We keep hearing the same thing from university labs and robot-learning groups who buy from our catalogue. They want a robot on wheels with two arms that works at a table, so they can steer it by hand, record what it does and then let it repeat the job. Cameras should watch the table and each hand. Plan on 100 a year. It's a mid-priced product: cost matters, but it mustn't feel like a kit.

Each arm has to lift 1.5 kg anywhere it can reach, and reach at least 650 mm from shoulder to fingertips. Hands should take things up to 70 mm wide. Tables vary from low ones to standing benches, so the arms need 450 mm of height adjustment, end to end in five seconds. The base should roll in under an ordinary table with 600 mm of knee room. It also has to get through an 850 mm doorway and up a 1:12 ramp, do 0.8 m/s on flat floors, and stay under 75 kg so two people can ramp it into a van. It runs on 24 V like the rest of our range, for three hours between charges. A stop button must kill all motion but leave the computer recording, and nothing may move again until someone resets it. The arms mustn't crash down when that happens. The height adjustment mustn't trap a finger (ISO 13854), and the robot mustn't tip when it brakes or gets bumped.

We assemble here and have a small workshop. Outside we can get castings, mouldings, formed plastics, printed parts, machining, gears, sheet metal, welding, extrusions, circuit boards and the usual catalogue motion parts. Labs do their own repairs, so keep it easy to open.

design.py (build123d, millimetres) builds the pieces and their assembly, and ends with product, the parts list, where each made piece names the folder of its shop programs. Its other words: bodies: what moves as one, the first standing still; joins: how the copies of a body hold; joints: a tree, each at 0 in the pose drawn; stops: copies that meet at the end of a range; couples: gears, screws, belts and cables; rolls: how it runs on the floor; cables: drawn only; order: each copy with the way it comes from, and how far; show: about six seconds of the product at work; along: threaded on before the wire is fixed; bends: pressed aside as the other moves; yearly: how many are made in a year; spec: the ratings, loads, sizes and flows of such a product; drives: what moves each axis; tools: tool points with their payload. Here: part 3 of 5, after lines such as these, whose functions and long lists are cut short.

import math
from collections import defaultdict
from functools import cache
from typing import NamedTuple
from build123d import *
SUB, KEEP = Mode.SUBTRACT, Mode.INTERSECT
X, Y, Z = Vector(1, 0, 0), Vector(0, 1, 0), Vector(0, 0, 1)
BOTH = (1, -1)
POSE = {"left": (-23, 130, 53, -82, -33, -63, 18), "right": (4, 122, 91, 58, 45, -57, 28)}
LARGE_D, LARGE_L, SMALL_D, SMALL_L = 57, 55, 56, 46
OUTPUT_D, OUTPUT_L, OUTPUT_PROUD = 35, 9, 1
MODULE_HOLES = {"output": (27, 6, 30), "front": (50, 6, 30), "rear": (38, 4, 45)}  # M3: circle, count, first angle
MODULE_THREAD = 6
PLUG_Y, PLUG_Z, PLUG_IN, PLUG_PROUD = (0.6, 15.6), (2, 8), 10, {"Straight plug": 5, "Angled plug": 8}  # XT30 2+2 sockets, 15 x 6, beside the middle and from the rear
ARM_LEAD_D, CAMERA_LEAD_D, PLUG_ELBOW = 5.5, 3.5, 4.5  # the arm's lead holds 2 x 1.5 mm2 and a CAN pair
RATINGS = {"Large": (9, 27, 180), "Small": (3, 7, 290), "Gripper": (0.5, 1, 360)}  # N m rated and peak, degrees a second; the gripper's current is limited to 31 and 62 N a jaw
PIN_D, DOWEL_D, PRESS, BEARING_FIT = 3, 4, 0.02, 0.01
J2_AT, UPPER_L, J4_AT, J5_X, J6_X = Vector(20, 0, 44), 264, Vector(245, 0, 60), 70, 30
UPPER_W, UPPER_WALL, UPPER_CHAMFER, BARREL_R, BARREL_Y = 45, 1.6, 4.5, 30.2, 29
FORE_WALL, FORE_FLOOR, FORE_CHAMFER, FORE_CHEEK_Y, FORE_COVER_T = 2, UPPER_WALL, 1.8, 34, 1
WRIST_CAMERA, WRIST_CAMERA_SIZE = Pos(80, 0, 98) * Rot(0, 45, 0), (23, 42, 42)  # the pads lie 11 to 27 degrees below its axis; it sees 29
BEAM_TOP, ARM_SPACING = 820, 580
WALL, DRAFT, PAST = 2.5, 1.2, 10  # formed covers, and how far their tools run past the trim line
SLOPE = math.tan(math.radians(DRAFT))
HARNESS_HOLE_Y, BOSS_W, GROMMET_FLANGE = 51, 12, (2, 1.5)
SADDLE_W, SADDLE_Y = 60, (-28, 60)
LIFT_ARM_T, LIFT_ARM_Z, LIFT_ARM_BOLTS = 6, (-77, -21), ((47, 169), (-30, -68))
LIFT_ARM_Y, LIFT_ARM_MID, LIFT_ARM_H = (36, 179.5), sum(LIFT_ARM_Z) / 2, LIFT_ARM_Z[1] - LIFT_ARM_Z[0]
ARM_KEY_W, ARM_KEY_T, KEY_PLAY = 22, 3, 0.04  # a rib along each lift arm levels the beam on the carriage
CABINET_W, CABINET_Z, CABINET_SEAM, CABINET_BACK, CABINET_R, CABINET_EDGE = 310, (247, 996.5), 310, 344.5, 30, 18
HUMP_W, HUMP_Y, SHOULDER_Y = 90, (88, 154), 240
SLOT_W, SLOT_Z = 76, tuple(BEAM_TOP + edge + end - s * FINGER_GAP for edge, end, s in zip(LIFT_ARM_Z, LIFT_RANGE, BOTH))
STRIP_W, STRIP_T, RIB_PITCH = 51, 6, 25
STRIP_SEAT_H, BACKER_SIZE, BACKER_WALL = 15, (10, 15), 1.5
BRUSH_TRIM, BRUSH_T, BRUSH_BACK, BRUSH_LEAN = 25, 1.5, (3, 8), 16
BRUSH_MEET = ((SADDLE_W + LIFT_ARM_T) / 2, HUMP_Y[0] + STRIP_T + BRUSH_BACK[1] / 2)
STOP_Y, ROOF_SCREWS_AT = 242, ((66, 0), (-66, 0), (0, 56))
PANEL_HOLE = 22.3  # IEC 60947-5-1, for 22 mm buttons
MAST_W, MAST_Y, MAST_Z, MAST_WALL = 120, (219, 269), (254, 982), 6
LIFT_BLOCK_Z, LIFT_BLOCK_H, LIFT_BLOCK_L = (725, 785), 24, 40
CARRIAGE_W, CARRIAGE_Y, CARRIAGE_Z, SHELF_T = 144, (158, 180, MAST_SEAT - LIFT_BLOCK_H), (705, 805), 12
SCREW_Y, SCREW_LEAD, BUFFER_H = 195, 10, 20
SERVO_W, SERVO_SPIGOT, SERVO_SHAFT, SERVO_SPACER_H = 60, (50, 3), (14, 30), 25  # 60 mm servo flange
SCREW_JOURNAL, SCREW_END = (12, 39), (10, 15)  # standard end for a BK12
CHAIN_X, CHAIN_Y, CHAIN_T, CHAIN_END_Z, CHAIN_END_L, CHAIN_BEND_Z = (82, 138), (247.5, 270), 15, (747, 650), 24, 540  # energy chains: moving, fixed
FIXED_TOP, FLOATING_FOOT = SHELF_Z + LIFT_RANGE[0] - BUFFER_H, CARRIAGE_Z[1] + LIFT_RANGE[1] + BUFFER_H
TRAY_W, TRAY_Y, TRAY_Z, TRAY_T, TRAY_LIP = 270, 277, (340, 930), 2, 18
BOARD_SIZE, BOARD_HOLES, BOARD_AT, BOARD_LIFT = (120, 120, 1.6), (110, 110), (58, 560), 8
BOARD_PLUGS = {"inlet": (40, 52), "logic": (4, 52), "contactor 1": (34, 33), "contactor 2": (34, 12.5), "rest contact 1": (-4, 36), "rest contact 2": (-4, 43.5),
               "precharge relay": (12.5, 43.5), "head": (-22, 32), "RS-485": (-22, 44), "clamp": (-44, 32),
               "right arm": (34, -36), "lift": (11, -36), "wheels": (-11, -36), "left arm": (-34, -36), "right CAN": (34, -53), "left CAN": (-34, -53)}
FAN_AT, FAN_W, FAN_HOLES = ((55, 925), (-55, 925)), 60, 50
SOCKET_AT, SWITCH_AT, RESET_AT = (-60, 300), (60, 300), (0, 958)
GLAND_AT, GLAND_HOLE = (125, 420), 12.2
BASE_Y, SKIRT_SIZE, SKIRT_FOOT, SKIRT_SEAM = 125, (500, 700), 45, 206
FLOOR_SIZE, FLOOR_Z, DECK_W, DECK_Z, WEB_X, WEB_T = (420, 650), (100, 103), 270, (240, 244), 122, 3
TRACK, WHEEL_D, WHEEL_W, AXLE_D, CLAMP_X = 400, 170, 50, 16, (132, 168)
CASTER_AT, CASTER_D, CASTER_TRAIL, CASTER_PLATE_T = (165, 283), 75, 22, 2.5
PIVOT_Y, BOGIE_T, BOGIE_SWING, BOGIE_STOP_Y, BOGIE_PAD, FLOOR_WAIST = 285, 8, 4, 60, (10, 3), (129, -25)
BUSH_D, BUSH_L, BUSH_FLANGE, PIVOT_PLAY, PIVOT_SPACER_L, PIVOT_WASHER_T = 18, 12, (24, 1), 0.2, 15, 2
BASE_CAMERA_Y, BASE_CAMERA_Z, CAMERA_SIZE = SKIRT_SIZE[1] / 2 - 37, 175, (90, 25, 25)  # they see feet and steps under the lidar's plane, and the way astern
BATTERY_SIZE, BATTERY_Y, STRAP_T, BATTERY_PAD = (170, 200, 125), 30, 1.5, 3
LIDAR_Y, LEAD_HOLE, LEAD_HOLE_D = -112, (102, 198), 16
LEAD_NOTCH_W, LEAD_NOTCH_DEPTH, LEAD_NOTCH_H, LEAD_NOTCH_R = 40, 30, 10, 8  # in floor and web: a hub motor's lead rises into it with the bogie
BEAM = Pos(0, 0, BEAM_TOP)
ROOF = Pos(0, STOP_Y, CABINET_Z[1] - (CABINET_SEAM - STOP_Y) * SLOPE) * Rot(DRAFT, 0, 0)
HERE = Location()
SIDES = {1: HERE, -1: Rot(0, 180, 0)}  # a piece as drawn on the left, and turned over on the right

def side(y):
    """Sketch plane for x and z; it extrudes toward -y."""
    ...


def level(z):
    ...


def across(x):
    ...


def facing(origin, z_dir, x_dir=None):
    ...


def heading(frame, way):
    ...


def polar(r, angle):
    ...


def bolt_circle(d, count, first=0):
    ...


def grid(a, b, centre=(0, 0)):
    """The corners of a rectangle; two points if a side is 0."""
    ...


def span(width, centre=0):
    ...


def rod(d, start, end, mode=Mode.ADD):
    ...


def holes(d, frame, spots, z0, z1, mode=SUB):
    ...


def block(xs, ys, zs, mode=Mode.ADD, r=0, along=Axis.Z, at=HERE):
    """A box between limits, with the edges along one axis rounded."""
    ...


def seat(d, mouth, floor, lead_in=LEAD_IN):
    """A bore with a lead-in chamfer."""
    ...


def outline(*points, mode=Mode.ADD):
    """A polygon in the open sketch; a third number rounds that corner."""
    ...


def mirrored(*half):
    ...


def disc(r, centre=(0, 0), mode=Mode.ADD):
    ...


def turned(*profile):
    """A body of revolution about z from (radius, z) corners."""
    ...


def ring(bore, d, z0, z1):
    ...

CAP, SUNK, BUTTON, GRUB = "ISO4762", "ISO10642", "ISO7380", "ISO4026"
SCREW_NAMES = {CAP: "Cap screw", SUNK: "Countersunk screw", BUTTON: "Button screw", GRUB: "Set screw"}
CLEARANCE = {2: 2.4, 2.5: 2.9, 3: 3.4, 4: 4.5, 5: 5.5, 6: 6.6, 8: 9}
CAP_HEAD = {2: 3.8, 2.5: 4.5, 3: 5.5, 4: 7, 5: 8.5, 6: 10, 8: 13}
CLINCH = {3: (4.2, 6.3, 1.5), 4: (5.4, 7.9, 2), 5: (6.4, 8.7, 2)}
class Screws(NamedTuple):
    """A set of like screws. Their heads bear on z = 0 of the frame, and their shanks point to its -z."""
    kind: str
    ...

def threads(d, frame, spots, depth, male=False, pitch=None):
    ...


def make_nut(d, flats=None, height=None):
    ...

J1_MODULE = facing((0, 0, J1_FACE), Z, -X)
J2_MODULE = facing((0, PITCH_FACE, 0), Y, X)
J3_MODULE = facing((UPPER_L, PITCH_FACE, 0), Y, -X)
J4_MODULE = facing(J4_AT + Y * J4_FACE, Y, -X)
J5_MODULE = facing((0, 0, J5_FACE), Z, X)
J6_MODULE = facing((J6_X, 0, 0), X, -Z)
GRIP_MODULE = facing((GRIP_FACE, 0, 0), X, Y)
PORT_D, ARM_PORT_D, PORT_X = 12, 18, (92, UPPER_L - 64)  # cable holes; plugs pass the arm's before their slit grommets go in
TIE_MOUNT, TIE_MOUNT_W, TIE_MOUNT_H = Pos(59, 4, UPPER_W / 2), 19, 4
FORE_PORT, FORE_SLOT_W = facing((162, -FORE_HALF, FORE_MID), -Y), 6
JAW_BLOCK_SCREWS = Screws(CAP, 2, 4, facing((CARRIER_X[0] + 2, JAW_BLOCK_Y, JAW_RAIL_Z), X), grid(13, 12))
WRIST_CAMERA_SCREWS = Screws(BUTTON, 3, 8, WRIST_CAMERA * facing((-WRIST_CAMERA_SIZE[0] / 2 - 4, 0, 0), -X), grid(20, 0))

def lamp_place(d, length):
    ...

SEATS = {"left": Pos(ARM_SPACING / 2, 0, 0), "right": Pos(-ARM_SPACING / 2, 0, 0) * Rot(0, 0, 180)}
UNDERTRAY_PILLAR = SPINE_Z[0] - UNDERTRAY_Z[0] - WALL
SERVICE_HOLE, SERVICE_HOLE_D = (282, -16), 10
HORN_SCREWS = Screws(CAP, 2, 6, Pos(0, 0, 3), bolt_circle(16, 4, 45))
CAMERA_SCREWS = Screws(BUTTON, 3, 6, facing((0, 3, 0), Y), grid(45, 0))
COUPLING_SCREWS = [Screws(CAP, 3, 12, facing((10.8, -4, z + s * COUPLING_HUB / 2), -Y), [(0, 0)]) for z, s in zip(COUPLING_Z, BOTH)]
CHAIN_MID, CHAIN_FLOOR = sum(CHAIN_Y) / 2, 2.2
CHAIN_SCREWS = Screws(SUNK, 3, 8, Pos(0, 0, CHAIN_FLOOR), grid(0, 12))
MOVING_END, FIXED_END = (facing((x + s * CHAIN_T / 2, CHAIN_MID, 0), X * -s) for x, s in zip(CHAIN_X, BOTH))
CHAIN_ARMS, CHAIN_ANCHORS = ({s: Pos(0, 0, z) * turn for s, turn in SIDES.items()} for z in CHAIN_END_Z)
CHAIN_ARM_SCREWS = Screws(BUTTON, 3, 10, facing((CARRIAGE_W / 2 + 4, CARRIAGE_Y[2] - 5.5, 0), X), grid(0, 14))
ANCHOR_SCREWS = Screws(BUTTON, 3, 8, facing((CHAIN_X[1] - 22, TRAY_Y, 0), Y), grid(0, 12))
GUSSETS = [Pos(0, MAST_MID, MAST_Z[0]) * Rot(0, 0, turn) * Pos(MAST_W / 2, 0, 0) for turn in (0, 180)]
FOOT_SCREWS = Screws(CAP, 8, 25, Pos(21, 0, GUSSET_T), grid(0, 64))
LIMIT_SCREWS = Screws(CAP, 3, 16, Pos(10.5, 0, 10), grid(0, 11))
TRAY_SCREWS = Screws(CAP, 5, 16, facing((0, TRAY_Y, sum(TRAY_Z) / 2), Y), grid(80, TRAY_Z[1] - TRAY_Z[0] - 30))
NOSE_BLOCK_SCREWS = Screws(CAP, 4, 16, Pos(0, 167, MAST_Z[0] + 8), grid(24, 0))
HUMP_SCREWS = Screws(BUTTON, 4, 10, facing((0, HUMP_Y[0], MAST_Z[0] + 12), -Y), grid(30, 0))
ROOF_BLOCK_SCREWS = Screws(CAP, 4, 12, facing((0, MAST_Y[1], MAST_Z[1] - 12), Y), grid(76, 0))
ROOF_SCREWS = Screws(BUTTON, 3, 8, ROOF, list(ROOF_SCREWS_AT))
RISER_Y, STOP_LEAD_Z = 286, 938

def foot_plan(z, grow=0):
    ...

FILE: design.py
def make_chain_end():
    """The end link of an energy chain; it lies with z = 0 on its bracket."""
    width = CHAIN_Y[1] - CHAIN_Y[0]
    with BuildPart() as part:
        block(span(width), span(CHAIN_END_L), (0, CHAIN_T))
        block(span(width - 6.5), span(CHAIN_END_L), (CHAIN_FLOOR, CHAIN_T), SUB)
        CHAIN_SCREWS.clear(CHAIN_FLOOR)
    return part.part


def make_chain_arm():
    """Carries a chain's moving end from the carriage, past the limit switches."""
    foot, y, x = CARRIAGE_W / 2, CARRIAGE_Y[2], MOVING_END.position.X
    with BuildPart() as part:
        with BuildSketch():
            outline((foot, y - 10), (foot + 4, y - 10), (foot + 4, y - 1, 1), (foot + 8, y - 1, 2), (x + 9, CHAIN_Y[0] - 15, 8), (x + 9, CHAIN_Y[1], 2),
                    (x, CHAIN_Y[1]), (x, CHAIN_Y[0] - 4, 8), (foot, y + 12, 8))
        extrude(amount=CHAIN_END_L / 2, both=True)
        CHAIN_ARM_SCREWS.clear(4)
        CHAIN_SCREWS.seen_from(MOVING_END.inverse()).insert_holes(CHAIN_FLOOR)
    return part.part


def make_chain_anchor():
    with BuildPart() as part:
        block((ANCHOR_SCREWS.frame.position.X - 5, FIXED_END.position.X), (CHAIN_Y[0], TRAY_Y - TRAY_T), span(CHAIN_END_L), r=1.5)
        ANCHOR_SCREWS.insert_holes(TRAY_T)
        CHAIN_SCREWS.seen_from(FIXED_END.inverse()).insert_holes(CHAIN_FLOOR)
    return part.part


def make_buffer():
    return turned((0, 0), (4.5, 0), (4.5, BUFFER_H - 2), (3.5, BUFFER_H), (0, BUFFER_H))


def make_limit_switch():
    with BuildPart() as part:
        block(span(30), span(18), (0, 10), r=1)
        LIMIT_SCREWS.clear(10)
    return part.part


# ================================================================ electrics
def on_tray(x, z):
    return facing((x, TRAY_Y, z), Y, -X)


class Device(NamedTuple):
    """A bought box with two fixing lugs; room is what its plugs and the bends of their leads need in front of its sockets."""
    bought: str
    size: tuple
    grams: int
    sockets: int
    room: int
    finned: bool
    places: list

    def screws(self, place=HERE):
        if self in FLOOR_DEVICES.values():  # from under the floor, into its tapped lugs
            return Screws(CAP, 3, 8, place * facing((0, 0, FLOOR_Z[0] - FLOOR_Z[1]), -Z), grid(self.size[0] + 10, 0))
        return Screws(CAP, 3, 8, place * Pos(0, 0, 3), grid(self.size[0] + 10, 0))


DATA, POWER, TAPPED_LUG = 46, 27, 5
TRAY_DEVICES = {
    "Computer": Device("embedded GPU computer 64 GB 1 TB 19 V 60 W with Bluetooth, RS-485 and digital inputs", (110, 110, 60), 1500, 7, DATA, True, [on_tray(-60, 825)]),
    "Network switch": Device("Ethernet switch 5 ports 12 V 3 W", (90, 55, 25), 220, 5, DATA, False, [on_tray(68, 880)]),
    "USB hub": Device("powered USB 3 hub 7 ports 12 V", (110, 36, 22), 150, 9, DATA, False, [on_tray(63, 782)]),
    "CAN adapter": Device("isolated USB to CAN adapter 1 Mbit/s", (34, 36, 16), 30, 2, DATA, False, [on_tray(40, 691), on_tray(98, 691)]),
    "Converter": Device("DC-DC converter 24 V in 12 to 19 V out 120 W, voltage and current limit adjustable", (74, 50, 30), 280, 2, POWER, True, [on_tray(-70, 690), on_tray(-70, 605)]),
    "Safety relay": Device("two-channel safety relay 24 V with monitored manual reset, three timed outputs and feedback loop", (76, 45, 55), 220, 7, POWER, False, [on_tray(-70, 522)]),
    "Lift driver": Device("servo driver 24 V 30 A peak with brake output", (100, 60, 34), 380, 6, DATA, True, [on_tray(-65, 435)]),
    "Contactor": Device("DC contactor 24 V coil 80 A with rest contact and mirror contact", (44, 40, 50), 190, 4, POWER, False, [on_tray(27, 470), on_tray(93, 470)]),
    "Brake clamp": Device("shunt regulator 30.5 V 100 W", (70, 40, 30), 200, 1, POWER, True, [on_tray(78, 390)]),
}
FLOOR_DEVICES = {
    "Wheel driver": Device("two-channel hub motor driver 24 V 2 x 30 A peak with brake outputs", (150, 70, 34), 450, 4, POWER, True, [Pos(0, 375, FLOOR_Z[1])]),
    "Inertial sensor": Device("inertial sensor 6 axes USB", (30, 30, 14), 30, 1, DATA, False, [Pos(-60, 152, FLOOR_Z[1]) * Rot(0, 0, 180)]),
}
DEVICES = TRAY_DEVICES | FLOOR_DEVICES
BOARD_SCREWS = Screws(CAP, 3, 6, on_tray(*BOARD_AT) * Pos(0, 0, BOARD_LIFT + BOARD_SIZE[2]), grid(*BOARD_HOLES))
BACK_SCREWS = Screws(BUTTON, 4, 8, facing((0, CABINET_BACK, sum(TRAY_Z) / 2), Y), grid(224, TRAY_Z[1] - TRAY_Z[0] - 30))
BACK_PILLAR = CABINET_BACK - WALL - TRAY_Y
TRAY_NUTS = [(d.screws(p), 3) for d in TRAY_DEVICES.values() for p in d.places] + [(BOARD_SCREWS, BOARD_LIFT + BOARD_SIZE[2]), (BACK_SCREWS, WALL + BACK_PILLAR)]
FAN_SCREWS = Screws(BUTTON, 4, 10, Pos(0, 0, WALL), grid(FAN_HOLES, FAN_HOLES))
FANS = [facing((x, CABINET_BACK - WALL, z), Y) for x, z in FAN_AT]


def make_device(name):
    device = DEVICES[name]
    width, height, depth = device.size
    with BuildPart() as part:
        block(span(width), span(height), (0, depth), r=3)
        if name in FLOOR_DEVICES:
            block(span(width + 20), span(16), (0, TAPPED_LUG), r=3)
            device.screws().tap(FLOOR_Z[1] - FLOOR_Z[0], through=TAPPED_LUG)
        else:
            block(span(width + 20), span(16), (0, 3), r=3)
            device.screws().clear(3)
        with BuildSketch(side(6 - height / 2)):
            with Locations((0, 10)), GridLocations((width - 6) / device.sockets, 1, device.sockets, 1):
                Rectangle(9, 7)
        extrude(amount=6, mode=SUB)
        if device.finned:
            with BuildSketch(level(depth)):
                with GridLocations(8, 1, width // 8 - 1, 1):
                    Rectangle(4, height)
            extrude(amount=-6, mode=SUB)
    return part.part


def make_electronics_tray():
    t, half, lip = TRAY_T, TRAY_W / 2, TRAY_Y - TRAY_T + TRAY_LIP
    with BuildPart() as part:
        with BuildSketch(level(TRAY_Z[0])):
            outline(*mirrored((half, TRAY_Y - t, 2 * t), (half, lip), (half - t, lip), (half - t, TRAY_Y, t)))
        extrude(amount=TRAY_Z[1] - TRAY_Z[0])
        TRAY_SCREWS.clear(t)
        for place in CHAIN_ANCHORS.values():
            ANCHOR_SCREWS.seen_from(place.inverse()).clear(t)
        for screws, grip in TRAY_NUTS:
            holes(CLINCH[screws.d][0], screws.frame, screws.spots, -grip - t, -grip)
    return part.part


def make_tray_spacer():
    return ring(5.3, 12, 0, TRAY_Y - TRAY_T - MAST_Y[1])

def make_distribution_board():
    width, height, thickness = BOARD_SIZE
    with BuildPart() as part:
        block(span(width), span(height), (0, thickness))
        holes(3.2, HERE, grid(*BOARD_HOLES), 0, thickness)
        for x, y in (BOARD_PLUGS[f"{hand} arm"] for hand in POSE):
            holes(3, HERE, grid(16, 0, (x, y - 3.2)), 0, thickness)  # pegs of a Mega-Fit header
    return part.part


def make_fan():
    with BuildPart() as part:
        block(span(FAN_W), span(FAN_W), (-15, 0), r=4)
        add(ring(26, FAN_W - 3, -15, 0), mode=SUB)
        for k in range(7):  # the rotor is drawn in one with the frame
            block((12, FAN_W / 2 - 1), span(12), span(1), at=Pos(0, 0, -7.5) * Rot(0, 0, 360 * k / 7) * Rot(40, 0, 0))
        FAN_SCREWS.tap(WALL, through=15)
    return part.part


def make_stop_button():
    """Collar and contact block of a 22 mm emergency stop."""
    return turned((0, -44), (10.5, -44), (10.5, -14), (11, -14), (11, 0), (15, 0), (15, 3), (13, 5), (12.5, 20), (6.05, 20), (6.05, 8), (0, 8))


def make_stop_mushroom():
    return turned((0, 12), (6, 12), (6, 24), (15, 24), (20, 27), (20, 31, 1.5), (12, 34), (0, 34.5))


def make_reset_button():
    """A flush 22 mm push button with its contact block; the cap is drawn in one with the bezel."""
    return turned((0, -36), (10.5, -36), (10.5, -14), (11, -14), (11, 0), (15, 0), (14.5, 10), (12, 10), (12, 8.5), (0, 8.5))


def make_charging_socket():
    return turned((0, -24), (7, -24), (7, -12), (8, -12), (8, 0), (10, 0), (10, 2), (8, 2), (8, 7), (6.5, 7), (6.5, -4), (0, -4))


def make_main_switch():
    with BuildPart() as part:
        add(turned((0, -36), (10.5, -36), (10.5, -14), (11, -14), (11, 0), (15, 0), (14, 6), (0, 6)))
        block(span(6), span(24), (6, 16), r=2)
    return part.part


def make_cable_gland():
    with BuildPart() as part:
        add(turned((3, -8), (6, -8), (6, 5.5), (8.4, 5.5), (8.4, 16), (6, 22), (3, 22)))
        add(make_nut(6, 15, 3.5))
    return part.part


# ================================================================ cabinet
SLOT_MID, STRIP_L = sum(SLOT_Z) / 2, SLOT_Z[1] - SLOT_Z[0] - 1
BACKER_L = STRIP_L - 2 * STRIP_SEAT_H - 2
STRIP_SEATS = [Pos(0, HUMP_Y[0], z) * turn for z, turn in zip(SLOT_Z, SIDES.values())]
STRIP_SCREWS = Screws(SUNK, 3, 12, facing((0, 0, STRIP_SEAT_H / 2), -Y), grid(30, 0))
SHOULDER_X = CABINET_W / 2 - (CABINET_SEAM - SHOULDER_Y) * SLOPE
SWEEP = (SHOULDER_Y - HUMP_Y[1]) / (SHOULDER_X - HUMP_W / 2)
GLAND = facing((GLAND_AT[0], HUMP_Y[1] + (GLAND_AT[0] - HUMP_W / 2) * SWEEP, GLAND_AT[1]), (SWEEP, -1, 0), Z)


def roofed(plan, wall, lean, edge, drop=0):
    """An upright body whose top leans for draft, with a rounded top edge; its foot runs out below the trim line."""
    top = Plane((0, CABINET_SEAM, CABINET_Z[1] - wall - drop), X, (0, lean * SLOPE, 1))
    foot = Plane((0, CABINET_SEAM, CABINET_Z[0] - 2 * PAST - wall), X, (0, -lean * 0.05, 1))
    with BuildPart() as part:
        extrude(plan, CABINET_Z[1] + PAST)
        split(bisect_by=top, keep=Keep.BOTTOM)
        split(bisect_by=foot)
        rim = part.faces().sort_by(Axis.Z)[-1].edges().sort_by(Axis((0, 0, 0), Y * lean))[1:]
        fillet(rim, edge - wall)
    return part.part


def cabinet_plan(wall, *half):
    with BuildSketch() as sketch:
        outline(*mirrored(*half))
        if wall:
            offset(amount=-wall)
    return sketch.sketch


@cache
def cabinet_front_body(wall):
    half, hump, open_y = CABINET_W / 2, HUMP_W / 2, CABINET_SEAM + PAST + 2 * wall
    main = cabinet_plan(wall, (20, HUMP_Y[1] - (hump - 20) * SWEEP, CABINET_R), (SHOULDER_X, SHOULDER_Y, CABINET_R), (half + (open_y - CABINET_SEAM) * SLOPE, open_y))
    nose = cabinet_plan(wall, (hump - (HUMP_Y[1] - HUMP_Y[0]) * SLOPE, HUMP_Y[0], 5.5), (hump + 30 * SLOPE, HUMP_Y[1] + 30))
    with BuildPart() as part:
        add(roofed(main, wall, -1, CABINET_EDGE))
        add(roofed(nose, wall, -1, 5, drop=2))
    return part.part


@cache
def cabinet_rear_body(wall):
    half, past = CABINET_W / 2, PAST + 2 * wall
    plan = cabinet_plan(wall, (half + past * SLOPE, CABINET_SEAM - past), (half - (CABINET_BACK - CABINET_SEAM) * SLOPE, CABINET_BACK, CABINET_R))
    return roofed(plan, wall, 1, CABINET_EDGE)


def lift_slot():
    with BuildSketch(side(HUMP_Y[0] + 2 * WALL)) as sketch:
        outline(*mirrored(*((SLOT_W / 2, z, 4) for z in SLOT_Z)))
    return sketch.sketch


def make_cabinet_front_shell():
    with BuildPart() as part:
        add(cabinet_front_body(0))
        add(cabinet_front_body(WALL), mode=SUB)
        block(span(2 * CABINET_W), (0, CABINET_SEAM - 0.2), (CABINET_Z[0], CABINET_Z[1] + 1), KEEP)
        extrude(lift_slot(), 3 * WALL, mode=SUB)
        holes(PANEL_HOLE, ROOF, [(0, 0)], -2 * WALL, 1)
        holes(CLEARANCE[3], ROOF, ROOF_SCREWS_AT, -2 * WALL, 1)
        holes(GLAND_HOLE, GLAND, [(0, 0)], -2 * WALL, 1)
        HUMP_SCREWS.clear(WALL)
    return part.part


def back_openings():
    with BuildSketch(side(CABINET_BACK)) as sketch:
        for x, z in FAN_AT:
            for rise, length in ((-20, 32), (-10, 48), (0, 52), (10, 48), (20, 32)):
                with Locations((x, z + rise)):
                    SlotOverall(length, 6.5)
        with Locations((0, 360)), GridLocations(70, 12, 3, 4):  # air inlet
            SlotOverall(58, 6.5)
        disc(8.1, SOCKET_AT)
        for centre in (SWITCH_AT, RESET_AT):
            disc(PANEL_HOLE / 2, centre)
    return sketch.sketch


def make_cabinet_rear_shell():
    with BuildPart() as part:
        add(cabinet_rear_body(0))
        add(cabinet_rear_body(WALL), mode=SUB)
        block(span(2 * CABINET_W), (CABINET_SEAM + 0.2, CABINET_BACK + 1), (CABINET_Z[0], CABINET_Z[1] + 1), KEEP)
        extrude(back_openings(), 2 * WALL, mode=SUB)
        BACK_SCREWS.clear(WALL)
        for place in FANS:
            FAN_SCREWS.seen_from(place.inverse()).clear(WALL)
    return part.part


def make_ribbed_strip():
    """Closes the lift slot between the two lift arms."""
    front, (low, high) = HUMP_Y[0], SLOT_Z
    with BuildPart() as part:
        block(span(STRIP_W), (front, front + STRIP_T), span(STRIP_L, SLOT_MID))
        for z in range(high - RIB_PITCH, low + STRIP_SEAT_H, -RIB_PITCH):
            block(span(STRIP_W), (front, front + WALL), (z, z + 7), SUB)
        for place in STRIP_SEATS:
            STRIP_SCREWS.seen_from(place.inverse()).clear(STRIP_T)
    return part.part


def make_strip_backer():
    (width, depth), y = BACKER_SIZE, HUMP_Y[0] + STRIP_T + BACKER_SIZE[1] / 2
    with BuildPart() as part:
        for inset, mode in ((0, Mode.ADD), (2 * BACKER_WALL, SUB)):
            block(span(width - inset), span(depth - inset, y), span(BACKER_L, SLOT_MID), mode)
    return part.part


def make_strip_seat():
    """Glued behind the shell at an end of the slot, from where it is measured."""
    with BuildPart() as part:
        with BuildSketch(Plane.YZ):
            outline((WALL, -STRIP_SEAT_H), (WALL, 0), (STRIP_T, 0), (STRIP_T, STRIP_SEAT_H), (STRIP_T + 9, STRIP_SEAT_H, 2), (STRIP_T + 9, 0, 2), (WALL + 3, -STRIP_SEAT_H))
        extrude(amount=STRIP_W / 2 - 2, both=True)
        STRIP_SCREWS.insert_holes(STRIP_T)
    return part.part


def make_slot_brush():
    """Reaches from the backer to the middle of a slit; its tips are drawn as the lift arm bends them."""
    (t, width), root, tip, arm = BRUSH_BACK, BACKER_SIZE[0] / 2, BRUSH_MEET[0], BEAM_TOP + LIFT_ARM_MID
    flank = ((tip, LIFT_ARM_H / 2 + 6), (SADDLE_W / 2, LIFT_ARM_H / 2), (SADDLE_W / 2 - ARM_KEY_T, ARM_KEY_W / 2))
    low, high = span(BACKER_L, SLOT_MID)
    with BuildPart() as part:
        block((root, root + t), span(width), (low, high))
        with BuildSketch(side(BRUSH_T / 2)):
            outline((root, low), (tip, low), *((x, arm - z) for x, z in flank), *((x, arm + z) for x, z in reversed(flank)), (tip, high), (root, high))
        extrude(amount=BRUSH_T)
    return part.part


def make_side_brush(s):
    """Leans from the hump's side wall to the middle of a slit; the lift arm swings its bristles outward."""
    (t, width), (run_x, run_y), (tip_x, tip_y) = BRUSH_BACK, polar(BRUSH_TRIM, 90 - BRUSH_LEAN), BRUSH_MEET
    (low, high), (under, over) = span(STRIP_L, SLOT_MID), (BEAM_TOP + z for z in LIFT_ARM_Z)
    root_x, ys = tip_x + run_x, (tip_y + run_y, tip_y + run_y + width)
    wall = [(HUMP_W / 2 - WALL - (HUMP_Y[1] - y) * SLOPE, y) for y in ys]
    with BuildPart() as part:
        with BuildSketch(level(low)):
            outline(*((s * x, y) for x, y in wall), *((s * (x - t), y) for x, y in reversed(wall)))
        extrude(amount=STRIP_L)
        for start, end, x in ((low, under, tip_x), (under, over, SADDLE_W / 2 + LIFT_ARM_T), (over, high, tip_x)):
            with BuildSketch(level(start)):
                outline((s * root_x, ys[0]), (s * x, tip_y), (s * (x + BRUSH_T), tip_y), (s * (root_x + BRUSH_T), ys[0]))
            extrude(amount=end - start)
    return part.part


def make_roof_block():
    """Plugs the mast's top, and carries the cabinet's roof."""
    with BuildPart() as part:
        with BuildSketch(level(MAST_Z[1])):
            outline(*mirrored((74, MAST_Y[0] + 2, 6), (74, STOP_Y + 12, 6), (10, STOP_Y + 64, 6)))
        extrude(amount=20)
        split(bisect_by=Plane(ROOF).offset(-WALL), keep=Keep.BOTTOM)
        for s in BOTH:
            block((s * 26, s * (MAST_W / 2 - MAST_WALL - 0.3)), (MAST_Y[0] + MAST_WALL + 3, MAST_Y[1] - MAST_WALL), (MAST_Z[1] - 20, MAST_Z[1]), r=2)
        rod(35, (0, STOP_Y, MAST_Z[1]), (0, STOP_Y, CABINET_Z[1]), SUB)
        ROOF_SCREWS.insert_holes(WALL)
        ROOF_BLOCK_SCREWS.insert_holes(MAST_WALL)
    return part.part


def make_nose_block():
    """Ties the foot of the cabinet's front to the mast foot."""
    front, z = HUMP_Y[0] + WALL, MAST_Z[0]
    with BuildPart() as part:
        with BuildSketch(across(-22)):
            outline((front, z), (174, z), (174, z + 8), (front + 30, z + 8), (front + 12, z + 20), (front, z + 20))
        extrude(amount=44)
        NOSE_BLOCK_SCREWS.clear(8)
        HUMP_SCREWS.insert_holes(WALL)
    return part.part


# ================================================================ base
WHEELS = {"left": Pos(0, BASE_Y, WHEEL_D / 2), "right": Pos(0, BASE_Y, WHEEL_D / 2) * Rot(0, 0, 180)}
CLAMP_TOP = FLOOR_Z[0] - WHEEL_D / 2
CLAMP_SCREWS = Screws(CAP, 6, 20, Pos(sum(CLAMP_X) / 2, 0, CLAMP_TOP + BOGIE_T), grid(18, 44))
HANGER_SCREWS = Screws(CAP, 6, 12, Pos(sum(CLAMP_X) / 2, 0, FLOOR_Z[1] - WHEEL_D / 2), CLAMP_SCREWS.spots)
AXLE_SCREWS, SHAFT_SCREWS = (Screws(GRUB, 8, 10, facing((sum(CLAMP_X) / 2, 0, -10 - tip), -Z), grid(16, 0)) for tip in (7, AXLE_D / 2))
PIVOT = Pos(0, PIVOT_Y, WHEEL_D / 2)
PIVOTS = {hand: Pos(0, PIVOT_Y - BASE_Y, 0) * place for hand, place in WHEELS.items()}
PIVOT_X = [x - s * (BUSH_FLANGE[1] + PIVOT_PLAY) for x, s in zip(CLAMP_X, BOTH)]  # the faces that a bogie turns between
HANGERS = [place * Pos(PIVOT_X[0] - PIVOT_SPACER_L - CLAMP_X[1], 0, 0) for place in PIVOTS.values()]  # two more wheel clamps carry the bogies' shaft
SHAFT_ENDS = [facing((s * PIVOT_X[1], 0, 0), X * s) for s in BOTH]
SHAFT_END_SCREWS = Screws(CAP, 8, 20, Pos(0, 0, PIVOT_WASHER_T), [(0, 0)])
BOGIE_MID = Pos(0, 0, FLOOR_Z[0] + BOGIE_T / 2)
FRONT_CASTERS, REAR_CASTERS = ({hand: Pos(s * CASTER_AT[0], BASE_Y + end * CASTER_AT[1], FLOOR_Z[0]) for hand, s in zip(WHEELS, BOTH)} for end in (-1, 1))
CASTER_SCREWS = Screws(CAP, 6, 16, Pos(0, 0, FLOOR_Z[1] - FLOOR_Z[0]), grid(46, 46))
REAR_CASTER_SCREWS = Screws(CAP, 6, 20, Pos(0, 0, BOGIE_T), CASTER_SCREWS.spots)
CASTER_AXLE = Vector(0, CASTER_TRAIL, CASTER_D / 2 - FLOOR_Z[0])
BATTERY = Pos(0, BATTERY_Y, FLOOR_Z[1] + STRAP_T)
STRAP_SCREWS = Screws(CAP, 5, 10, Pos(0, 0, STRAP_T), grid(BATTERY_SIZE[0] + 28, 24))
STRAP_TOP = BATTERY_SIZE[2] + BATTERY_PAD - 1  # squeezes the foam pad by a third
FLOOR_NUTS = [(STRAP_SCREWS.seen_from(BATTERY.inverse()), 2 * STRAP_T)]
STRAP_SPAN = BATTERY_SIZE[0] + 46
SKIRT_TOP = DECK_Z[1] + WALL
FRONT_SKIRT_SCREWS, REAR_SKIRT_SCREWS = (Screws(BUTTON, 4, 8, Pos(0, y, SKIRT_TOP), grid(216, rows)) for y, rows in ((-15, 310), (330, 200)))
LIDAR = Pos(0, LIDAR_Y, SKIRT_TOP)
LIDAR_SCREWS = Screws(CAP, 3, 10, Pos(0, 0, 3), grid(46, 46))
BASE_CAMERAS = {end: Pos(0, BASE_Y, 0) * Rot(0, 0, turn) * Pos(0, -BASE_CAMERA_Y, BASE_CAMERA_Z) for end, turn in (("front", 0), ("rear", 180))}
STAND_SCREWS = Screws(SUNK, 3, 10, Pos(0, 10, DECK_Z[1] - BASE_CAMERA_Z), grid(36, 0))


def make_chassis_floor():
    half, (front, back), (waist, step), (low, high) = FLOOR_SIZE[0] / 2, span(FLOOR_SIZE[1], BASE_Y), FLOOR_WAIST, FLOOR_Z
    (fore, aft), inner = span(LEAD_NOTCH_W, BASE_Y), waist - LEAD_NOTCH_DEPTH
    notch = (waist, fore, 3), (inner, fore, LEAD_NOTCH_R), (inner, aft, LEAD_NOTCH_R), (waist, aft, 3)
    with BuildPart() as part:
        with BuildSketch(level(low)):
            outline(*mirrored((half, front, 30), (half, step, 10), (waist, step, 10), *notch, (waist, back, 6)))
        extrude(amount=high - low)
        for screws, places in ((HANGER_SCREWS, HANGERS), (CASTER_SCREWS, FRONT_CASTERS.values()), *((d.screws(), d.places) for d in FLOOR_DEVICES.values())):
            for place in places:
                screws.seen_from(place.inverse()).clear(10)
        block(span(SERVO_W + 6), span(SERVO_W + 6, SCREW_Y), FLOOR_Z, SUB, 4)  # the lift servo comes out through here
        holes(LEAD_HOLE_D, HERE, grid(2 * LEAD_HOLE[0], 0, (0, LEAD_HOLE[1])), low, high)
        for screws, grip in FLOOR_NUTS:
            holes(CLINCH[screws.d][0], screws.frame, screws.spots, low - high - grip, -grip)
    return part.part


def make_chassis_web():
    with BuildPart() as part:
        with BuildSketch(across(-WEB_T / 2)):
            with Locations((0, (FLOOR_Z[1] + DECK_Z[0]) / 2)):
                Rectangle(FLOOR_SIZE[1] - 20, DECK_Z[0] - FLOOR_Z[1])
                with GridLocations(150, 1, 4, 1):
                    RectangleRounded(105, 75, 20, mode=SUB)
            with Locations((0, FLOOR_Z[1])):
                RectangleRounded(LEAD_NOTCH_W, 2 * LEAD_NOTCH_H, LEAD_NOTCH_R, mode=SUB)
        extrude(amount=WEB_T)
    return part.part


def make_chassis_deck():
    low, high = DECK_Z
    with BuildPart() as part:
        block(span(DECK_W), span(FLOOR_SIZE[1], BASE_Y), DECK_Z, r=10)
        block(span(STRAP_SPAN + 6), span(BATTERY_SIZE[1] + 12, BATTERY_Y), DECK_Z, SUB, 4)
        block(span(SERVO_W + 6), span(SERVO_W + 6, SCREW_Y), DECK_Z, SUB, 4)
        for place in HANGERS:  # ways for the driver
            holes(12, place * HANGER_SCREWS.frame, HANGER_SCREWS.spots, 0, high)
        for place in BASE_CAMERAS.values():
            STAND_SCREWS.seen_from(place.inverse()).clear(high - low)
        block(span(70), span(18, RISER_Y), DECK_Z, SUB, 8.5)
        holes(PORT_D, LIDAR, [(0, 0)], -10, 0)
        for place in GUSSETS:
            FOOT_SCREWS.seen_from(place.inverse()).clear(20)
        for screws in (FRONT_SKIRT_SCREWS, REAR_SKIRT_SCREWS):
            screws.tap(WALL, through=high - low)
        LIDAR_SCREWS.seen_from(LIDAR.inverse()).tap(3 + WALL, through=high - low)
    return part.part


def make_wheel_clamp():
    with BuildPart() as part:
        block(CLAMP_X, span(60), (-17, CLAMP_TOP))
        seat(AXLE_D + 0.03, (CLAMP_X[1], 0, 0), (CLAMP_X[0], 0, 0))
        CLAMP_SCREWS.tap(BOGIE_T)
        AXLE_SCREWS.tap(0, through=14)
    return part.part


def make_pivot_block():
    with BuildPart() as part:
        block(CLAMP_X, span(60), (-17, CLAMP_TOP))
        for x in CLAMP_X:
            seat(BUSH_D, (x, 0, 0), (sum(CLAMP_X) / 2, 0, 0))
        CLAMP_SCREWS.tap(BOGIE_T)
    return part.part


def make_pivot_bush():
    bore, r, (flange, t) = AXLE_D / 2 + 0.03, (BUSH_D + PRESS) / 2, BUSH_FLANGE
    return turned((bore, t - BUSH_L), (r, t - BUSH_L), (r, 0), (flange / 2, 0), (flange / 2, t), (bore, t))


def make_bogie_shaft():
    with BuildPart() as part:
        rod(AXLE_D, *(end.position for end in SHAFT_ENDS))
        for end in SHAFT_ENDS:
            SHAFT_END_SCREWS.seen_from(end.inverse()).tap(PIVOT_WASHER_T)
    return part.part


def make_bogie():
    """Drawn for the left side; turned over, it serves the right."""
    (inner, outer), (x, y, _) = CLAMP_X, REAR_CASTERS["left"].position
    with BuildPart() as part:
        with BuildSketch():
            outline((inner, BASE_Y - 32, 5), (outer, BASE_Y - 32, 5), (outer, PIVOT_Y - 30, 20), (x + 32, y - 32, 10), (x + 32, y + 32, 10), (inner, y + 32, 5))
        extrude(amount=BOGIE_T / 2, both=True)
        for screws, place in ((CLAMP_SCREWS, WHEELS["left"]), (CLAMP_SCREWS, PIVOTS["left"]), (REAR_CASTER_SCREWS, REAR_CASTERS["left"])):
            screws.seen_from(place.inverse() * BOGIE_MID).clear(BOGIE_T)
    return part.part


def make_bogie_pad():
    d, height = BOGIE_PAD
    with BuildPart() as part:
        rod(d, (0, 0, -height), (0, 0, 0))
    return part.part


def make_bogie_stop():
    """Welded to web and floor; it overhangs a rubber pad on the bogie, and ends its swing."""
    web, swing = WEB_X + WEB_T / 2, math.radians(BOGIE_SWING)
    under = WHEEL_D / 2 + (CLAMP_TOP + BOGIE_T + BOGIE_PAD[1]) * math.cos(swing) + (BOGIE_STOP_Y + BOGIE_PAD[0] / 2) * math.sin(swing)
    with BuildPart() as part:
        with BuildSketch(side(BOGIE_T / 2)):
            outline((web, FLOOR_Z[1]), (CLAMP_X[0] - 1.5, FLOOR_Z[1]), (CLAMP_X[0] - 1.5, under, 1), (web + 24, under), (web + 24, under + 10, 3), (web, under + 20))
        extrude(amount=BOGIE_T)
    return part.part


def make_camera_stand():
    top = DECK_Z[0] - BASE_CAMERA_Z
    with BuildPart() as part:
        block(span(56), (0, 3), (-10, top))
        block(span(56), (0, 18), (top - 9, top))
        with BuildSketch(Plane.YZ):  # rib
            outline((3, -10), (18, top - 9), (3, top - 9))
        extrude(amount=2, both=True)
        CAMERA_SCREWS.clear(3)
        STAND_SCREWS.insert_holes(DECK_Z[1] - DECK_Z[0])
    return part.part


def make_hub_motor_axle():
    with BuildPart() as part:
        rod(AXLE_D, (CLAMP_X[0] - 2, 0, 0), (TRACK / 2 + 15, 0, 0))
        rod(AXLE_D + 6, (CLAMP_X[1], 0, 0), ((TRACK - WHEEL_W) / 2 + 2, 0, 0))
        block((CLAMP_X[0] - 2, CLAMP_X[1] - 2), span(AXLE_D), (-AXLE_D, -7), SUB)
        rod(8, (CLAMP_X[0] - 2, 0, 0), (CLAMP_X[1], 0, 0), SUB)  # lead
    return part.part


def make_hub_motor_wheel():
    r, w = WHEEL_D / 2, WHEEL_W / 2
    return turned((0, w - 3), (r - 28, w - 3), (r - 25, w), (r, w, 10), (r, -w, 10), (r - 25, -w), (r - 28, 3 - w), (AXLE_D / 2 + 0.03, 3 - w), (AXLE_D / 2 + 0.03, 15.05), (0, 15.05))


def make_caster_plate():
    with BuildPart() as part:
        block(span(60), span(60), (-CASTER_PLATE_T, 0), r=6)
        rod(48, (0, 0, -8), (0, 0, 0))
        rod(16, (0, 0, -18), (0, 0, -8))
        CASTER_SCREWS.clear(10)
    return part.part


def make_caster_fork():
    _, y, z = CASTER_AXLE
    with BuildPart() as part:
        with BuildSketch(Plane.YZ):
            outline((-16, -18), (16, -18), (y + 10, z - 9, 6), (y - 10, z - 9, 6))
        extrude(amount=17, both=True)
        block(span(26.1), span(100), (-100, -20), SUB)
        rod(48, (0, 0, -20), (0, 0, -8.05))
        rod(16.06, (0, 0, -18.05), (0, 0, 0), SUB)
        rod(8, CASTER_AXLE - X * 17, CASTER_AXLE + X * 17)
    return part.part


def make_caster_wheel():
    r = CASTER_D / 2
    return turned((4.03, -13), (10, -13), (12, -11.5), (r, -11.5, 6), (r, 11.5, 6), (12, 11.5), (10, 13), (4.03, 13))


def make_battery():
    width, length, height = BATTERY_SIZE
    with BuildPart() as part:
        block(span(width), span(length), (0, height))
        fillet(part.edges(), 4)
        block(span(40), (length / 2 - 10, length / 2), (85, 100), SUB)  # power and charge sockets
    return part.part


def make_battery_tray():
    t, half = STRAP_T, BATTERY_SIZE[1] / 2 + 1
    with BuildPart() as part:
        with BuildSketch(Plane.YZ):
            outline(*mirrored((half + t, -t, 2 * t), (half + t, 20), (half, 20), (half, 0, t)))
        extrude(amount=STRAP_SPAN / 2, both=True)
        STRAP_SCREWS.clear(2 * t)
    return part.part


def make_battery_pad():
    with BuildPart() as part:
        block(span(BATTERY_SIZE[0] - 20), span(40), (STRAP_TOP - BATTERY_PAD, STRAP_TOP))
    return part.part


def make_battery_strap():
    t, half, top = STRAP_T, BATTERY_SIZE[0] / 2 + 1, STRAP_TOP
    with BuildPart() as part:
        with BuildSketch(Plane.XZ):
            outline(*mirrored((half, top, t), (half, 0, 2 * t), (STRAP_SPAN / 2, 0), (STRAP_SPAN / 2, t), (half + t, t, t), (half + t, top + t, 2 * t)))
        extrude(amount=22, both=True)
        STRAP_SCREWS.clear(t)
    return part.part


@cache
def skirt_body(wall):
    with BuildPart() as part:
        with BuildSketch(level(SKIRT_TOP - wall)):
            with Locations((0, BASE_Y)):
                RectangleRounded(SKIRT_SIZE[0] - 2 * wall, SKIRT_SIZE[1] - 2 * wall, 70 - wall)
        extrude(amount=SKIRT_FOOT - SKIRT_TOP - PAST)
        draft(part.faces().filter_by(Axis.Z, reverse=True), level(SKIRT_FOOT), 3)
        fillet(part.faces().sort_by(Axis.Z)[-1].edges(), 14 - wall)
    return part.part


def skirt_openings():
    with BuildSketch(level(SKIRT_TOP)) as sketch:
        add(foot_plan(0, grow=2))
        disc(PORT_D / 2 + GROMMET_FLANGE[0] + 1, (0, LIDAR_Y))
    return sketch.sketch


def skirt_window(s):
    with BuildSketch(Plane((0, BASE_Y + s * SKIRT_SIZE[1] / 2, BASE_CAMERA_Z), X, Y * s)) as sketch:
        SlotOverall(CAMERA_SIZE[0] + 8, CAMERA_SIZE[2])
    return sketch.sketch


def skirt_half(s, screws):
    add(skirt_body(0))
    add(skirt_body(WALL), mode=SUB)
    block(span(2 * SKIRT_SIZE[0]), (SKIRT_SEAM + s * 0.5, SKIRT_SEAM + s * SKIRT_SIZE[1]), (SKIRT_FOOT, SKIRT_TOP + 1), KEEP)
    extrude(skirt_openings(), -2 * WALL, mode=SUB)
    extrude(skirt_window(s), -5 * WALL, mode=SUB)
    screws.clear(WALL)


def make_front_skirt():
    with BuildPart() as part:
        skirt_half(-1, FRONT_SKIRT_SCREWS)
        LIDAR_SCREWS.seen_from(LIDAR.inverse()).clear(3 + WALL)
    return part.part


def make_rear_skirt():
    with BuildPart() as part:
        skirt_half(1, REAR_SKIRT_SCREWS)
    return part.part


def make_lidar():
    with BuildPart() as part:
        block(span(56), span(56), (0, 3), r=5)
        add(turned((0, 3), (27, 3), (27, 22), (24, 23), (23, 41, 3), (0, 41)))
        rod(8, (0, 0, 0), (0, 0, 5), SUB)  # socket
        LIDAR_SCREWS.clear(3)
    return part.part


# ================================================================ pieces
AL, AL_SHEET, AL_TUBE, STEEL = "aluminium 6061-T6", "aluminium 5052-H32", "aluminium 6063-T6", "mild steel S235"
BLACK, SILVER, PAINTED_SILVER, PAINTED_BLACK, DYED = "#141416 anodised", "#e2e2e5 anodised", "#b4b5b3 paint", "#1d1c21 paint", "#1b1b1d plastic"
PIECES = {}
for material, finish, names in (
        (AL, BLACK, ("Arm base", "Shoulder disc", "Shoulder drive cheek", "Shoulder idle cheek", "Upper arm", "Upper arm cover", "Yaw bracket",
                     "Yaw cup", "Roll socket", "Roll plate", "Gripper cup", "Gripper body", "Neck yoke", "Lift arm")),
        (AL, SILVER, ("Forearm drive cheek", "Forearm idle cheek", "Jaw carrier")),
        (AL, "aluminium", ("Arm seat", "Beam saddle", "Mast foot", "Carriage", "Nut shelf", "Wheel clamp", "Pivot block", "Servo spacer")),
        (AL_SHEET, BLACK, ("Shoulder cap", "Duct lid")),
        (AL_SHEET, SILVER, ("Forearm cover",)),
        (AL_SHEET, "aluminium", ("Electronics tray",)),
        (AL_TUBE, "aluminium", ("Beam spine", "Column post", "Mast", "Strip backer")),
        ("aluminium 7075-T6", BLACK, ("Stub axle", "Pinion hub")),
        ("stainless steel 303", "stainless steel", ("Neck axle", "Bogie shaft")),
        ("steel C45", "steel", ("Pinion", "Rack")),
        (STEEL, "black paint", ("Chassis floor", "Chassis web", "Chassis deck", "Bogie stop")),
        (STEEL, "zinc steel", ("Mast gusset", "Switch flag", "Battery tray", "Battery strap", "Bogie")),
        ("ABS", PAINTED_SILVER, ("Beam front shell", "Beam left shell", "Beam right shell", "Cabinet front shell", "Cabinet rear shell", "Front skirt", "Rear skirt")),
        ("ABS", PAINTED_BLACK, ("Column front shell", "Column rear shell")),
        ("ABS", DYED, ("Beam undertray", "Ribbed strip", "Shell boss")),
        ("PA12", PAINTED_BLACK, ("Neck", "Head shell", "Head cap")),
        ("PA12", DYED, ("Finger", "Camera bracket", "Tie saddle", "Column rib", "Roof block", "Nose block", "Strip seat", "Chain arm", "Chain anchor", "Camera stand")),
        ("acrylic", "#26262e plastic", ("Head face",)),
        ("rubber NBR", "black rubber", ("Finger pad",)),
        ("FR4", "green plastic", ("Distribution board",))):
    PIECES.update({name: {"folder": name.lower().replace(" ", "_"), "material": material, "finish": finish} for name in names})


def buy(name, what, grams, finish="steel", material="steel", tapped=None):
    PIECES[name] = {"bought": what, "grams": grams, "finish": finish, "material": material} | ({"threads": tapped} if tapped else {})


for size, what, length, grams in (("Large", "joint actuator 57 mm 24 V, brushless motor, 40:1 planetary gear, two encoders, CAN driver, 9 / 27 Nm", LARGE_L, 370),
                                  ("Small", "joint actuator 56 mm 24 V, brushless motor, 10:1 planetary gear, two encoders, CAN driver, 3 / 7 Nm", SMALL_L, 300)):
    buy(f"{size} module case", what, grams - 45, BLACK, "aluminium", threads(3, Pos(0, 0, -OUTPUT_PROUD), bolt_circle(*MODULE_HOLES["front"]), MODULE_THREAD)
        + threads(3, facing((0, 0, -length), -Z), bolt_circle(*MODULE_HOLES["rear"]), MODULE_THREAD))
    buy(f"{size} module output", what, 45, tapped=threads(3, HERE, bolt_circle(*MODULE_HOLES["output"]), MODULE_THREAD))
buy("Status lamp", PIECES["Small module case"]["bought"], 0.02, "#5fffc0 plastic", "PC")
# 62 N at a fingertip asks 4.8 N m of its block in pitch and 1.4 in yaw
JAW_GUIDE, LIFT_GUIDE = "miniature linear guide size 7, rail 75 with one long block, 7.7 Nm static in pitch and yaw", "linear guide size 15, rail 640 with two short blocks"
BALL_SCREW, LIFT_SERVO = "ball screw 16 x 10 with flanged nut, ends for BK12 and BF12, keyway", "servo motor 60 mm 24 V 200 W 0.64 / 1.9 Nm with absolute encoder, power-off brake and keyed shaft"
HEAD_SERVO, HUB_MOTOR = "serial bus servo 24 V RS-485, 2 Nm rated, 4 Nm stall", "hub motor 170 mm 24 V 150 W 6 / 15 Nm with encoder and brake"
STOP_BUTTON = "emergency stop button 22 mm, two normally closed contacts"
FIXED_SUPPORT, FLOATING_SUPPORT = "bearing unit BK12 with paired angular-contact bearings", "bearing unit BF12"
buy("Jaw rail", JAW_GUIDE, 16, material="stainless steel")
buy("Jaw block", JAW_GUIDE, 14, material="stainless steel", tapped=threads(2, JAW_BLOCK_SCREWS.frame * Pos(0, 0, -2), JAW_BLOCK_SCREWS.spots, 2.5))
buy("Lift rail", LIFT_GUIDE, 800)
buy("Lift block", LIFT_GUIDE, 90, tapped=threads(4, facing((0, -LIFT_BLOCK_H, 0), -Y), grid(26, 0), 6))
buy("Ball screw", BALL_SCREW, 950, tapped=threads(12, Pos(0, 0, FIXED_TOP - 24), [(0, 0)], SCREW_JOURNAL[1] - 24, True, 1))
buy("Bearing lock nut", "self-locking bearing nut M12 x 1", 10, "blackened steel", tapped=threads(12, Pos(0, 0, 7), [(0, 0)], 7, pitch=1))
buy("Ball nut", BALL_SCREW, 220)
buy("Fixed support", FIXED_SUPPORT, 350, "blackened steel")
buy("Fixed support race", FIXED_SUPPORT, 25)
buy("Floating support", FLOATING_SUPPORT, 280, "blackened steel")
buy("Floating support race", FLOATING_SUPPORT, 20)
buy("Lift servo", LIFT_SERVO, 1345, "black paint", "aluminium")
buy("Lift servo shaft", LIFT_SERVO, 55)
buy("Coupling", "jaw coupling 30 x 35 with clamp hubs and keyways, bores 14 and 10, 7.5 Nm", 50, "aluminium", "aluminium",
    [t for s in COUPLING_SCREWS for t in threads(3, s.frame * Pos(0, 0, -4.5), s.spots, 9)])
buy("Screw key", "parallel key DIN 6885 A 3 x 3 x 12", 0.8)
buy("Chain end", "end link of an energy chain 16 x 10.5 inside, radius 28, with half of its 19 links", 25, "black plastic", "PA6")
for name, kind in (("Slot brush", "straight"), ("Left side brush", "angled"), ("Right side brush", "angled")):
    buy(name, f"self-adhesive {kind} brush strip, 0.15 mm nylon bristles {BRUSH_TRIM} mm long", 25, "black plastic", "PA6")
    PIECES[name]["flexible"] = True
buy("Snap ring", "snap ring SW 20, a circlip without lugs", 1, "blackened steel", "spring steel")
PIECES["Snap ring"]["flexible"] = True
buy("Buffer", "rubber buffer 9 x 20", 2, "black rubber", "rubber")
buy("Limit switch", "inductive limit switch 24 V", 15, "blue plastic", "PBT")
buy("Head servo", HEAD_SERVO, 76, "black plastic", "aluminium")
buy("Head servo horn", HEAD_SERVO, 6, "aluminium", "aluminium", threads(2, HERE, HORN_SCREWS.spots, 4))
buy("Hub motor axle", HUB_MOTOR, 130)
buy("Hub motor wheel", HUB_MOTOR, 2770, "dark grey plastic", "aluminium")
CASTER = "swivel castor 75 mm, plate 60 x 60, 60 kg"
for end in ("Front", "Rear"):
    buy(f"{end} caster plate", CASTER, 120, "zinc steel")
    buy(f"{end} caster fork", CASTER, 130, "zinc steel")
    buy(f"{end} caster wheel", CASTER, 100, "grey plastic", "PA6")
buy("Pivot bush", "flanged dry bush 16 x 18 x 12, PTFE-lined bronze", 6, "bronze", "bronze")
buy("Pivot spacer", "spacer 16.2 x 24 x 15", 10, "aluminium", "aluminium")
buy("Pivot washer", "large washer ISO 7093 M8", 6, "zinc steel")
buy("Stop button", STOP_BUTTON, 35, "#d8d8d8 plastic", "PA6")
buy("Stop mushroom", STOP_BUTTON, 10, "#b3121a plastic", "PA6")
buy("Reset button", "flush push button 22 mm, blue, one normally open contact", 25, "blue plastic", "PA6")
buy("Battery", "LiFePO4 battery 24 V 30 Ah with protection board, thermistor, 40 A fuse and 10 A charge fuse", 6200, "blue plastic", "ABS")
buy("Battery pad", "self-adhesive foam strip 150 x 40 x 3", 4, "black rubber", "foam")
buy("Lidar", "lidar 360 degrees USB 5 V", 110, "black plastic", "ABS")
for name in ("Head camera", "Base camera"):
    buy(name, "stereo depth camera 90 x 25 x 25 USB 3", 72, "#08080a plastic", "aluminium", threads(3, facing((0, 0, 0), Y), CAMERA_SCREWS.spots, 4))
buy("Wrist camera", "short-range depth camera 42 x 42 x 23 USB 3", 60, DYED, "aluminium",
    threads(3, facing((-WRIST_CAMERA_SIZE[0] / 2, 0, 0), -X), WRIST_CAMERA_SCREWS.spots, 5))
buy("Fan", "fan 60 x 15 12 V 2 W with M4 inserts", 35, "black plastic", "PBT", threads(4, HERE, FAN_SCREWS.spots, 15))
buy("Charging socket", "charging socket 16 mm 30 V 10 A", 15)
buy("Main switch", "battery isolator switch 22 mm 48 V 60 A", 45, "black plastic", "PA6")
buy("Cable gland", "cable gland 12 mm", 6, "black plastic", "PA6")
PANEL_THREADS = {"Stop button": (22, 1, 14), "Reset button": (22, 1, 14), "Main switch": (22, 1, 14), "Charging socket": (16, 1, 12), "Cable gland": (12, 1.5, 8)}  # size, pitch, length
PANEL_NUTS = {f"Panel nut {d}": (d, d + 4, 4) for d, _, _ in PANEL_THREADS.values()}
for name, (d, pitch, length) in PANEL_THREADS.items():
    PIECES[name]["threads"] = threads(d, HERE, [(0, 0)], length, True, pitch)
    buy(f"Panel nut {d}", f"panel nut M{d} x {pitch}", d // 4, "brass", "brass", threads(d, Pos(0, 0, 4), [(0, 0)], 4, pitch=pitch))

GROMMETS = {"Beam grommet": (PORT_D, WALL), "Service grommet": (SERVICE_HOLE_D, WALL), "Arm grommet": (ARM_PORT_D, UPPER_WALL), "Mast grommet": (PORT_D, MAST_WALL),
            "Deck grommet": (PORT_D, DECK_Z[1] - DECK_Z[0]), "Floor grommet": (LEAD_HOLE_D, FLOOR_Z[1] - FLOOR_Z[0])}
for name, (d, wall) in GROMMETS.items():
    buy(name, f"slit rubber grommet for a {d} mm hole in a {wall} mm wall", 0.5, "black rubber", "rubber")
buy("Slot grommet", f"slit slide-in grommet {FORE_SLOT_W} x {FORE_SLOT_W} for a {CAMERA_LEAD_D} mm lead in a {FORE_WALL} mm wall", 0.2, "black rubber", "rubber")
for name in PLUG_PROUD:
    buy(name, f"{name.lower()} XT30 2+2, keyed, 15 A, moulded on its lead", 1.5, "black plastic", "PA6")
buy("Tie mount", f"self-adhesive cable tie mount {TIE_MOUNT_W} x {TIE_MOUNT_W}", 0.8, "white plastic", "PA6")
buy("Base stop pin", "hardened dowel pin 4 m6 x 12", 1.2, material="bearing steel 100Cr6")
buy("Light pipe", "light pipe 3.2 mm", 0.1, "#5fffc0 plastic", "PC")
buy("Rivet nut", "rivet nut M6 with countersunk head", 4, "zinc steel", tapped=threads(6, HERE, [(0, 0)], 12))
buy("Tray spacer", "spacer 5.3 x 12 x 6", 1, "aluminium", "aluminium")
PILLARS = {"Undertray pillar": (3, UNDERTRAY_PILLAR), "Board pillar": (3, BOARD_LIFT), "Back pillar": (4, BACK_PILLAR)}
for name, (d, length) in PILLARS.items():
    buy(name, f"hexagon spacer M{d} x {length:g}, male and female", round(0.007 * CAP_HEAD[d] ** 2 * length), "brass", "brass",
        threads(d, HERE, [(0, 0)], 6, male=True) + threads(d, Pos(0, 0, length), [(0, 0)], 7))
for name, device in DEVICES.items():
    buy(name, device.bought, device.grams, "aluminium" if device.finned else "dark grey plastic", "aluminium",
        threads(3, Rot(180, 0, 0), device.screws().spots, TAPPED_LUG) if name in FLOOR_DEVICES else None)
PIECES.update({name: {"bought": what} for name, what in (
    ("Pitch bearing inner", "BEARING 6804"), ("Pitch bearing outer", "BEARING 6804"), ("Neck bearing inner", "BEARING 688"), ("Neck bearing outer", "BEARING 688"),
    ("Forearm dowel", "ISO2338 3x8"), ("Arm dowel", "ISO2338 4x12"), ("Roll stop pin", "ISO2338 4x6"), ("Bogie pad", "FOOT 10x3"),
    ("Insert M3", "INSERT M3x6"), ("Insert M4", "INSERT M4x8"), ("Clinch nut M3", "CLINCH M3"), ("Clinch nut M4", "CLINCH M4"),
    ("Clinch nut M5", "CLINCH M5"), ("Lock nut M6", "ISO7040 M6"), ("Nut M8", "ISO4032 M8"))})

# ================================================================ putting it together
# Each step of the order also says where its copies stand, on which body, and how they are joined.
# Screws that go into metal are set with medium threadlocker.
PLACES, BODIES, JOINS, SCREW_SIZES = defaultdict(list), defaultdict(list, base=[]), [], {}
JOINTS, DRIVES, COUPLES, STOPS, TOOLS, ROLLING, BENDS = [], [], [], [], [], [], []


def last(piece):
    return f"{piece}-{len(PLACES[piece])}"


def stand(piece, body, *places, join=None, to=None):
    names = []
    for place in places:
        PLACES[piece].append(place)
        names.append(last(piece))
    BODIES[body] += names
    JOINS.extend([name, last(to), join] for name in names if join)
    return names


def put(names, way=None, travel=40):
    """A step; way is the side that the copies come from, or a list of moves from their place outward."""
    return {"put": names} | ({"path": way} if isinstance(way, list) else {"from": way, "travel": travel} if way else {})


def group(name, steps, way, travel=40):
    """Steps that are done aside, and the one that fits the result."""
    return [{"group": name, "steps": steps}, put([f"@{name}"], way, travel)]


def screw_in(screws, body, *frames, travel=None, then=None):
    size = f"M{screws.d:g}x{screws.length}"
    name = f"{SCREW_NAMES[screws.kind]} {size}"
    PIECES[name], SCREW_SIZES[name] = {"bought": f"{screws.kind} {size}"}, screws[:3]
    frames = frames or (HERE,)
    out, travel = heading(frames[0] * screws.frame, Z), travel or screws.length + 2
    return put(stand(name, body, *(f * p for f in frames for p in screws.places())), [out * travel, then] if then else out, travel)


def set_inserts(screws, grip, body, frame, host):
    names = stand(f"Insert M{screws.d}", body, *(frame * p for p in screws.places(grip)), join="press", to=host)  # knurled, and melted in
    return put(names, heading(frame * screws.frame, Z), 10)


def set_clinch_nuts(sets, sheet, host):
    names = [n for screws, grip in sets for n in stand(f"Clinch nut M{screws.d}", "base", *(p * Rot(180, 0, 0) for p in screws.places(grip + sheet)), join="press", to=host)]
    return put(names, -heading(sets[0][0].frame, Z), 10)


def fit_in_panel(piece, place, with_parts=()):
    nut = f"Panel nut {PANEL_THREADS[piece][0]}"
    return [put([n for part in (piece, *with_parts) for n in stand(part, "base", place)], heading(place, Z), 60),
            put(stand(nut, "base", place * Pos(0, 0, -WALL - PANEL_NUTS[nut][2])), heading(place, -Z), 50)]


def hinge(name, on, frame, axis, limits=None):
    JOINTS.append({"name": name, "type": "hinge", "on": on, "moves": name, "at": frame.position, "axis": heading(frame, axis)} | ({"range": limits} if limits else {}))


def drive(joint, by, rated, peak, speed, brake=False):
    DRIVES.append({"joint": joint, "by": by, "rated": rated, "peak": peak, "speed": speed, "brake": brake})
    return by


def link_frames(hand):
    """Base, shoulder, upper arm, forearm, yaw link, roll link and gripper, as posed."""
    j1, j2, j3, j4, j5, j6, _ = POSE[hand]
    frames = [BEAM * Pos(SEATS[hand].position) * Rot(0, 0, -90)]
    for step in (Rot(0, 0, j1), Pos(J2_AT) * Rot(0, j2 - 180, 0), Pos(UPPER_L, 0, 0) * Rot(0, 180 - j3, 0), Pos(J4_AT) * Rot(0, j4, 0),
                 Pos(J5_X, 0, 0) * Rot(0, 0, j5), Pos(J6_X, 0, 0) * Rot(j6, 0, 0)):
        frames.append(frames[-1] * step)
    return frames


def link_bodies(hand):
    return ["lift", *(f"{hand} J{k}" for k in range(1, 7))]


def fit_module(size, place, case_body, output_body, joint, rating=None):
    names = stand(f"{size} module case", case_body, place[0]) + stand(f"{size} module output", output_body, place[1])
    lamp = stand("Status lamp", case_body, place[0] * lamp_place(SMALL_D, SMALL_L)) if size == "Small" else []
    return drive(joint, names, *RATINGS[rating or size]) + lamp


def module_socket(hand, k, s):
    """The plug, the body and the place of socket s on an arm's module k; the gripper's is the seventh."""
    link, module, name = {1: (0, J1_MODULE, "Straight plug"), 2: (2, J2_MODULE, "Straight plug"), 3: (2, J3_MODULE, "Straight plug"), 4: (3, J4_MODULE, "Straight plug"),
                          5: (5, J5_MODULE, "Angled plug"), 6: (5, J6_MODULE, "Angled plug"), 7: (6, GRIP_MODULE, "Angled plug")}[k]
    d, length = (LARGE_D, LARGE_L) if k <= 3 else (SMALL_D, SMALL_L)
    return name, link_bodies(hand)[link], link_frames(hand)[link] * module * Pos(d / 2, s * sum(PLUG_Y) / 2, sum(PLUG_Z) / 2 - length)


def plug_in(hand, k, sides=BOTH):
    names, case = [], next(d["by"][0] for d in DRIVES if d["joint"] == (f"{hand} J{k}" if k < 7 else f"{hand} gripper"))
    for s in sides:
        name, body, place = module_socket(hand, k, s)
        names += stand(name, body, place)
        JOINS.append([names[-1], case, "press"])
    return put(names, [heading(place, X) * (PLUG_IN + 3), heading(place, -Z) * 30] if k in (2, 3) else heading(place, X), PLUG_IN + 1)


def fit_bearing(name, place, inner_body, outer_body, shaft, housing=None):
    """The inner ring is pressed on its shaft, and the outer one in its housing unless it floats."""
    names = stand(f"{name} bearing inner", inner_body, place) + stand(f"{name} bearing outer", outer_body, place, join=housing and "press", to=housing)
    JOINS.append([names[0], shaft, "press"])
    return names
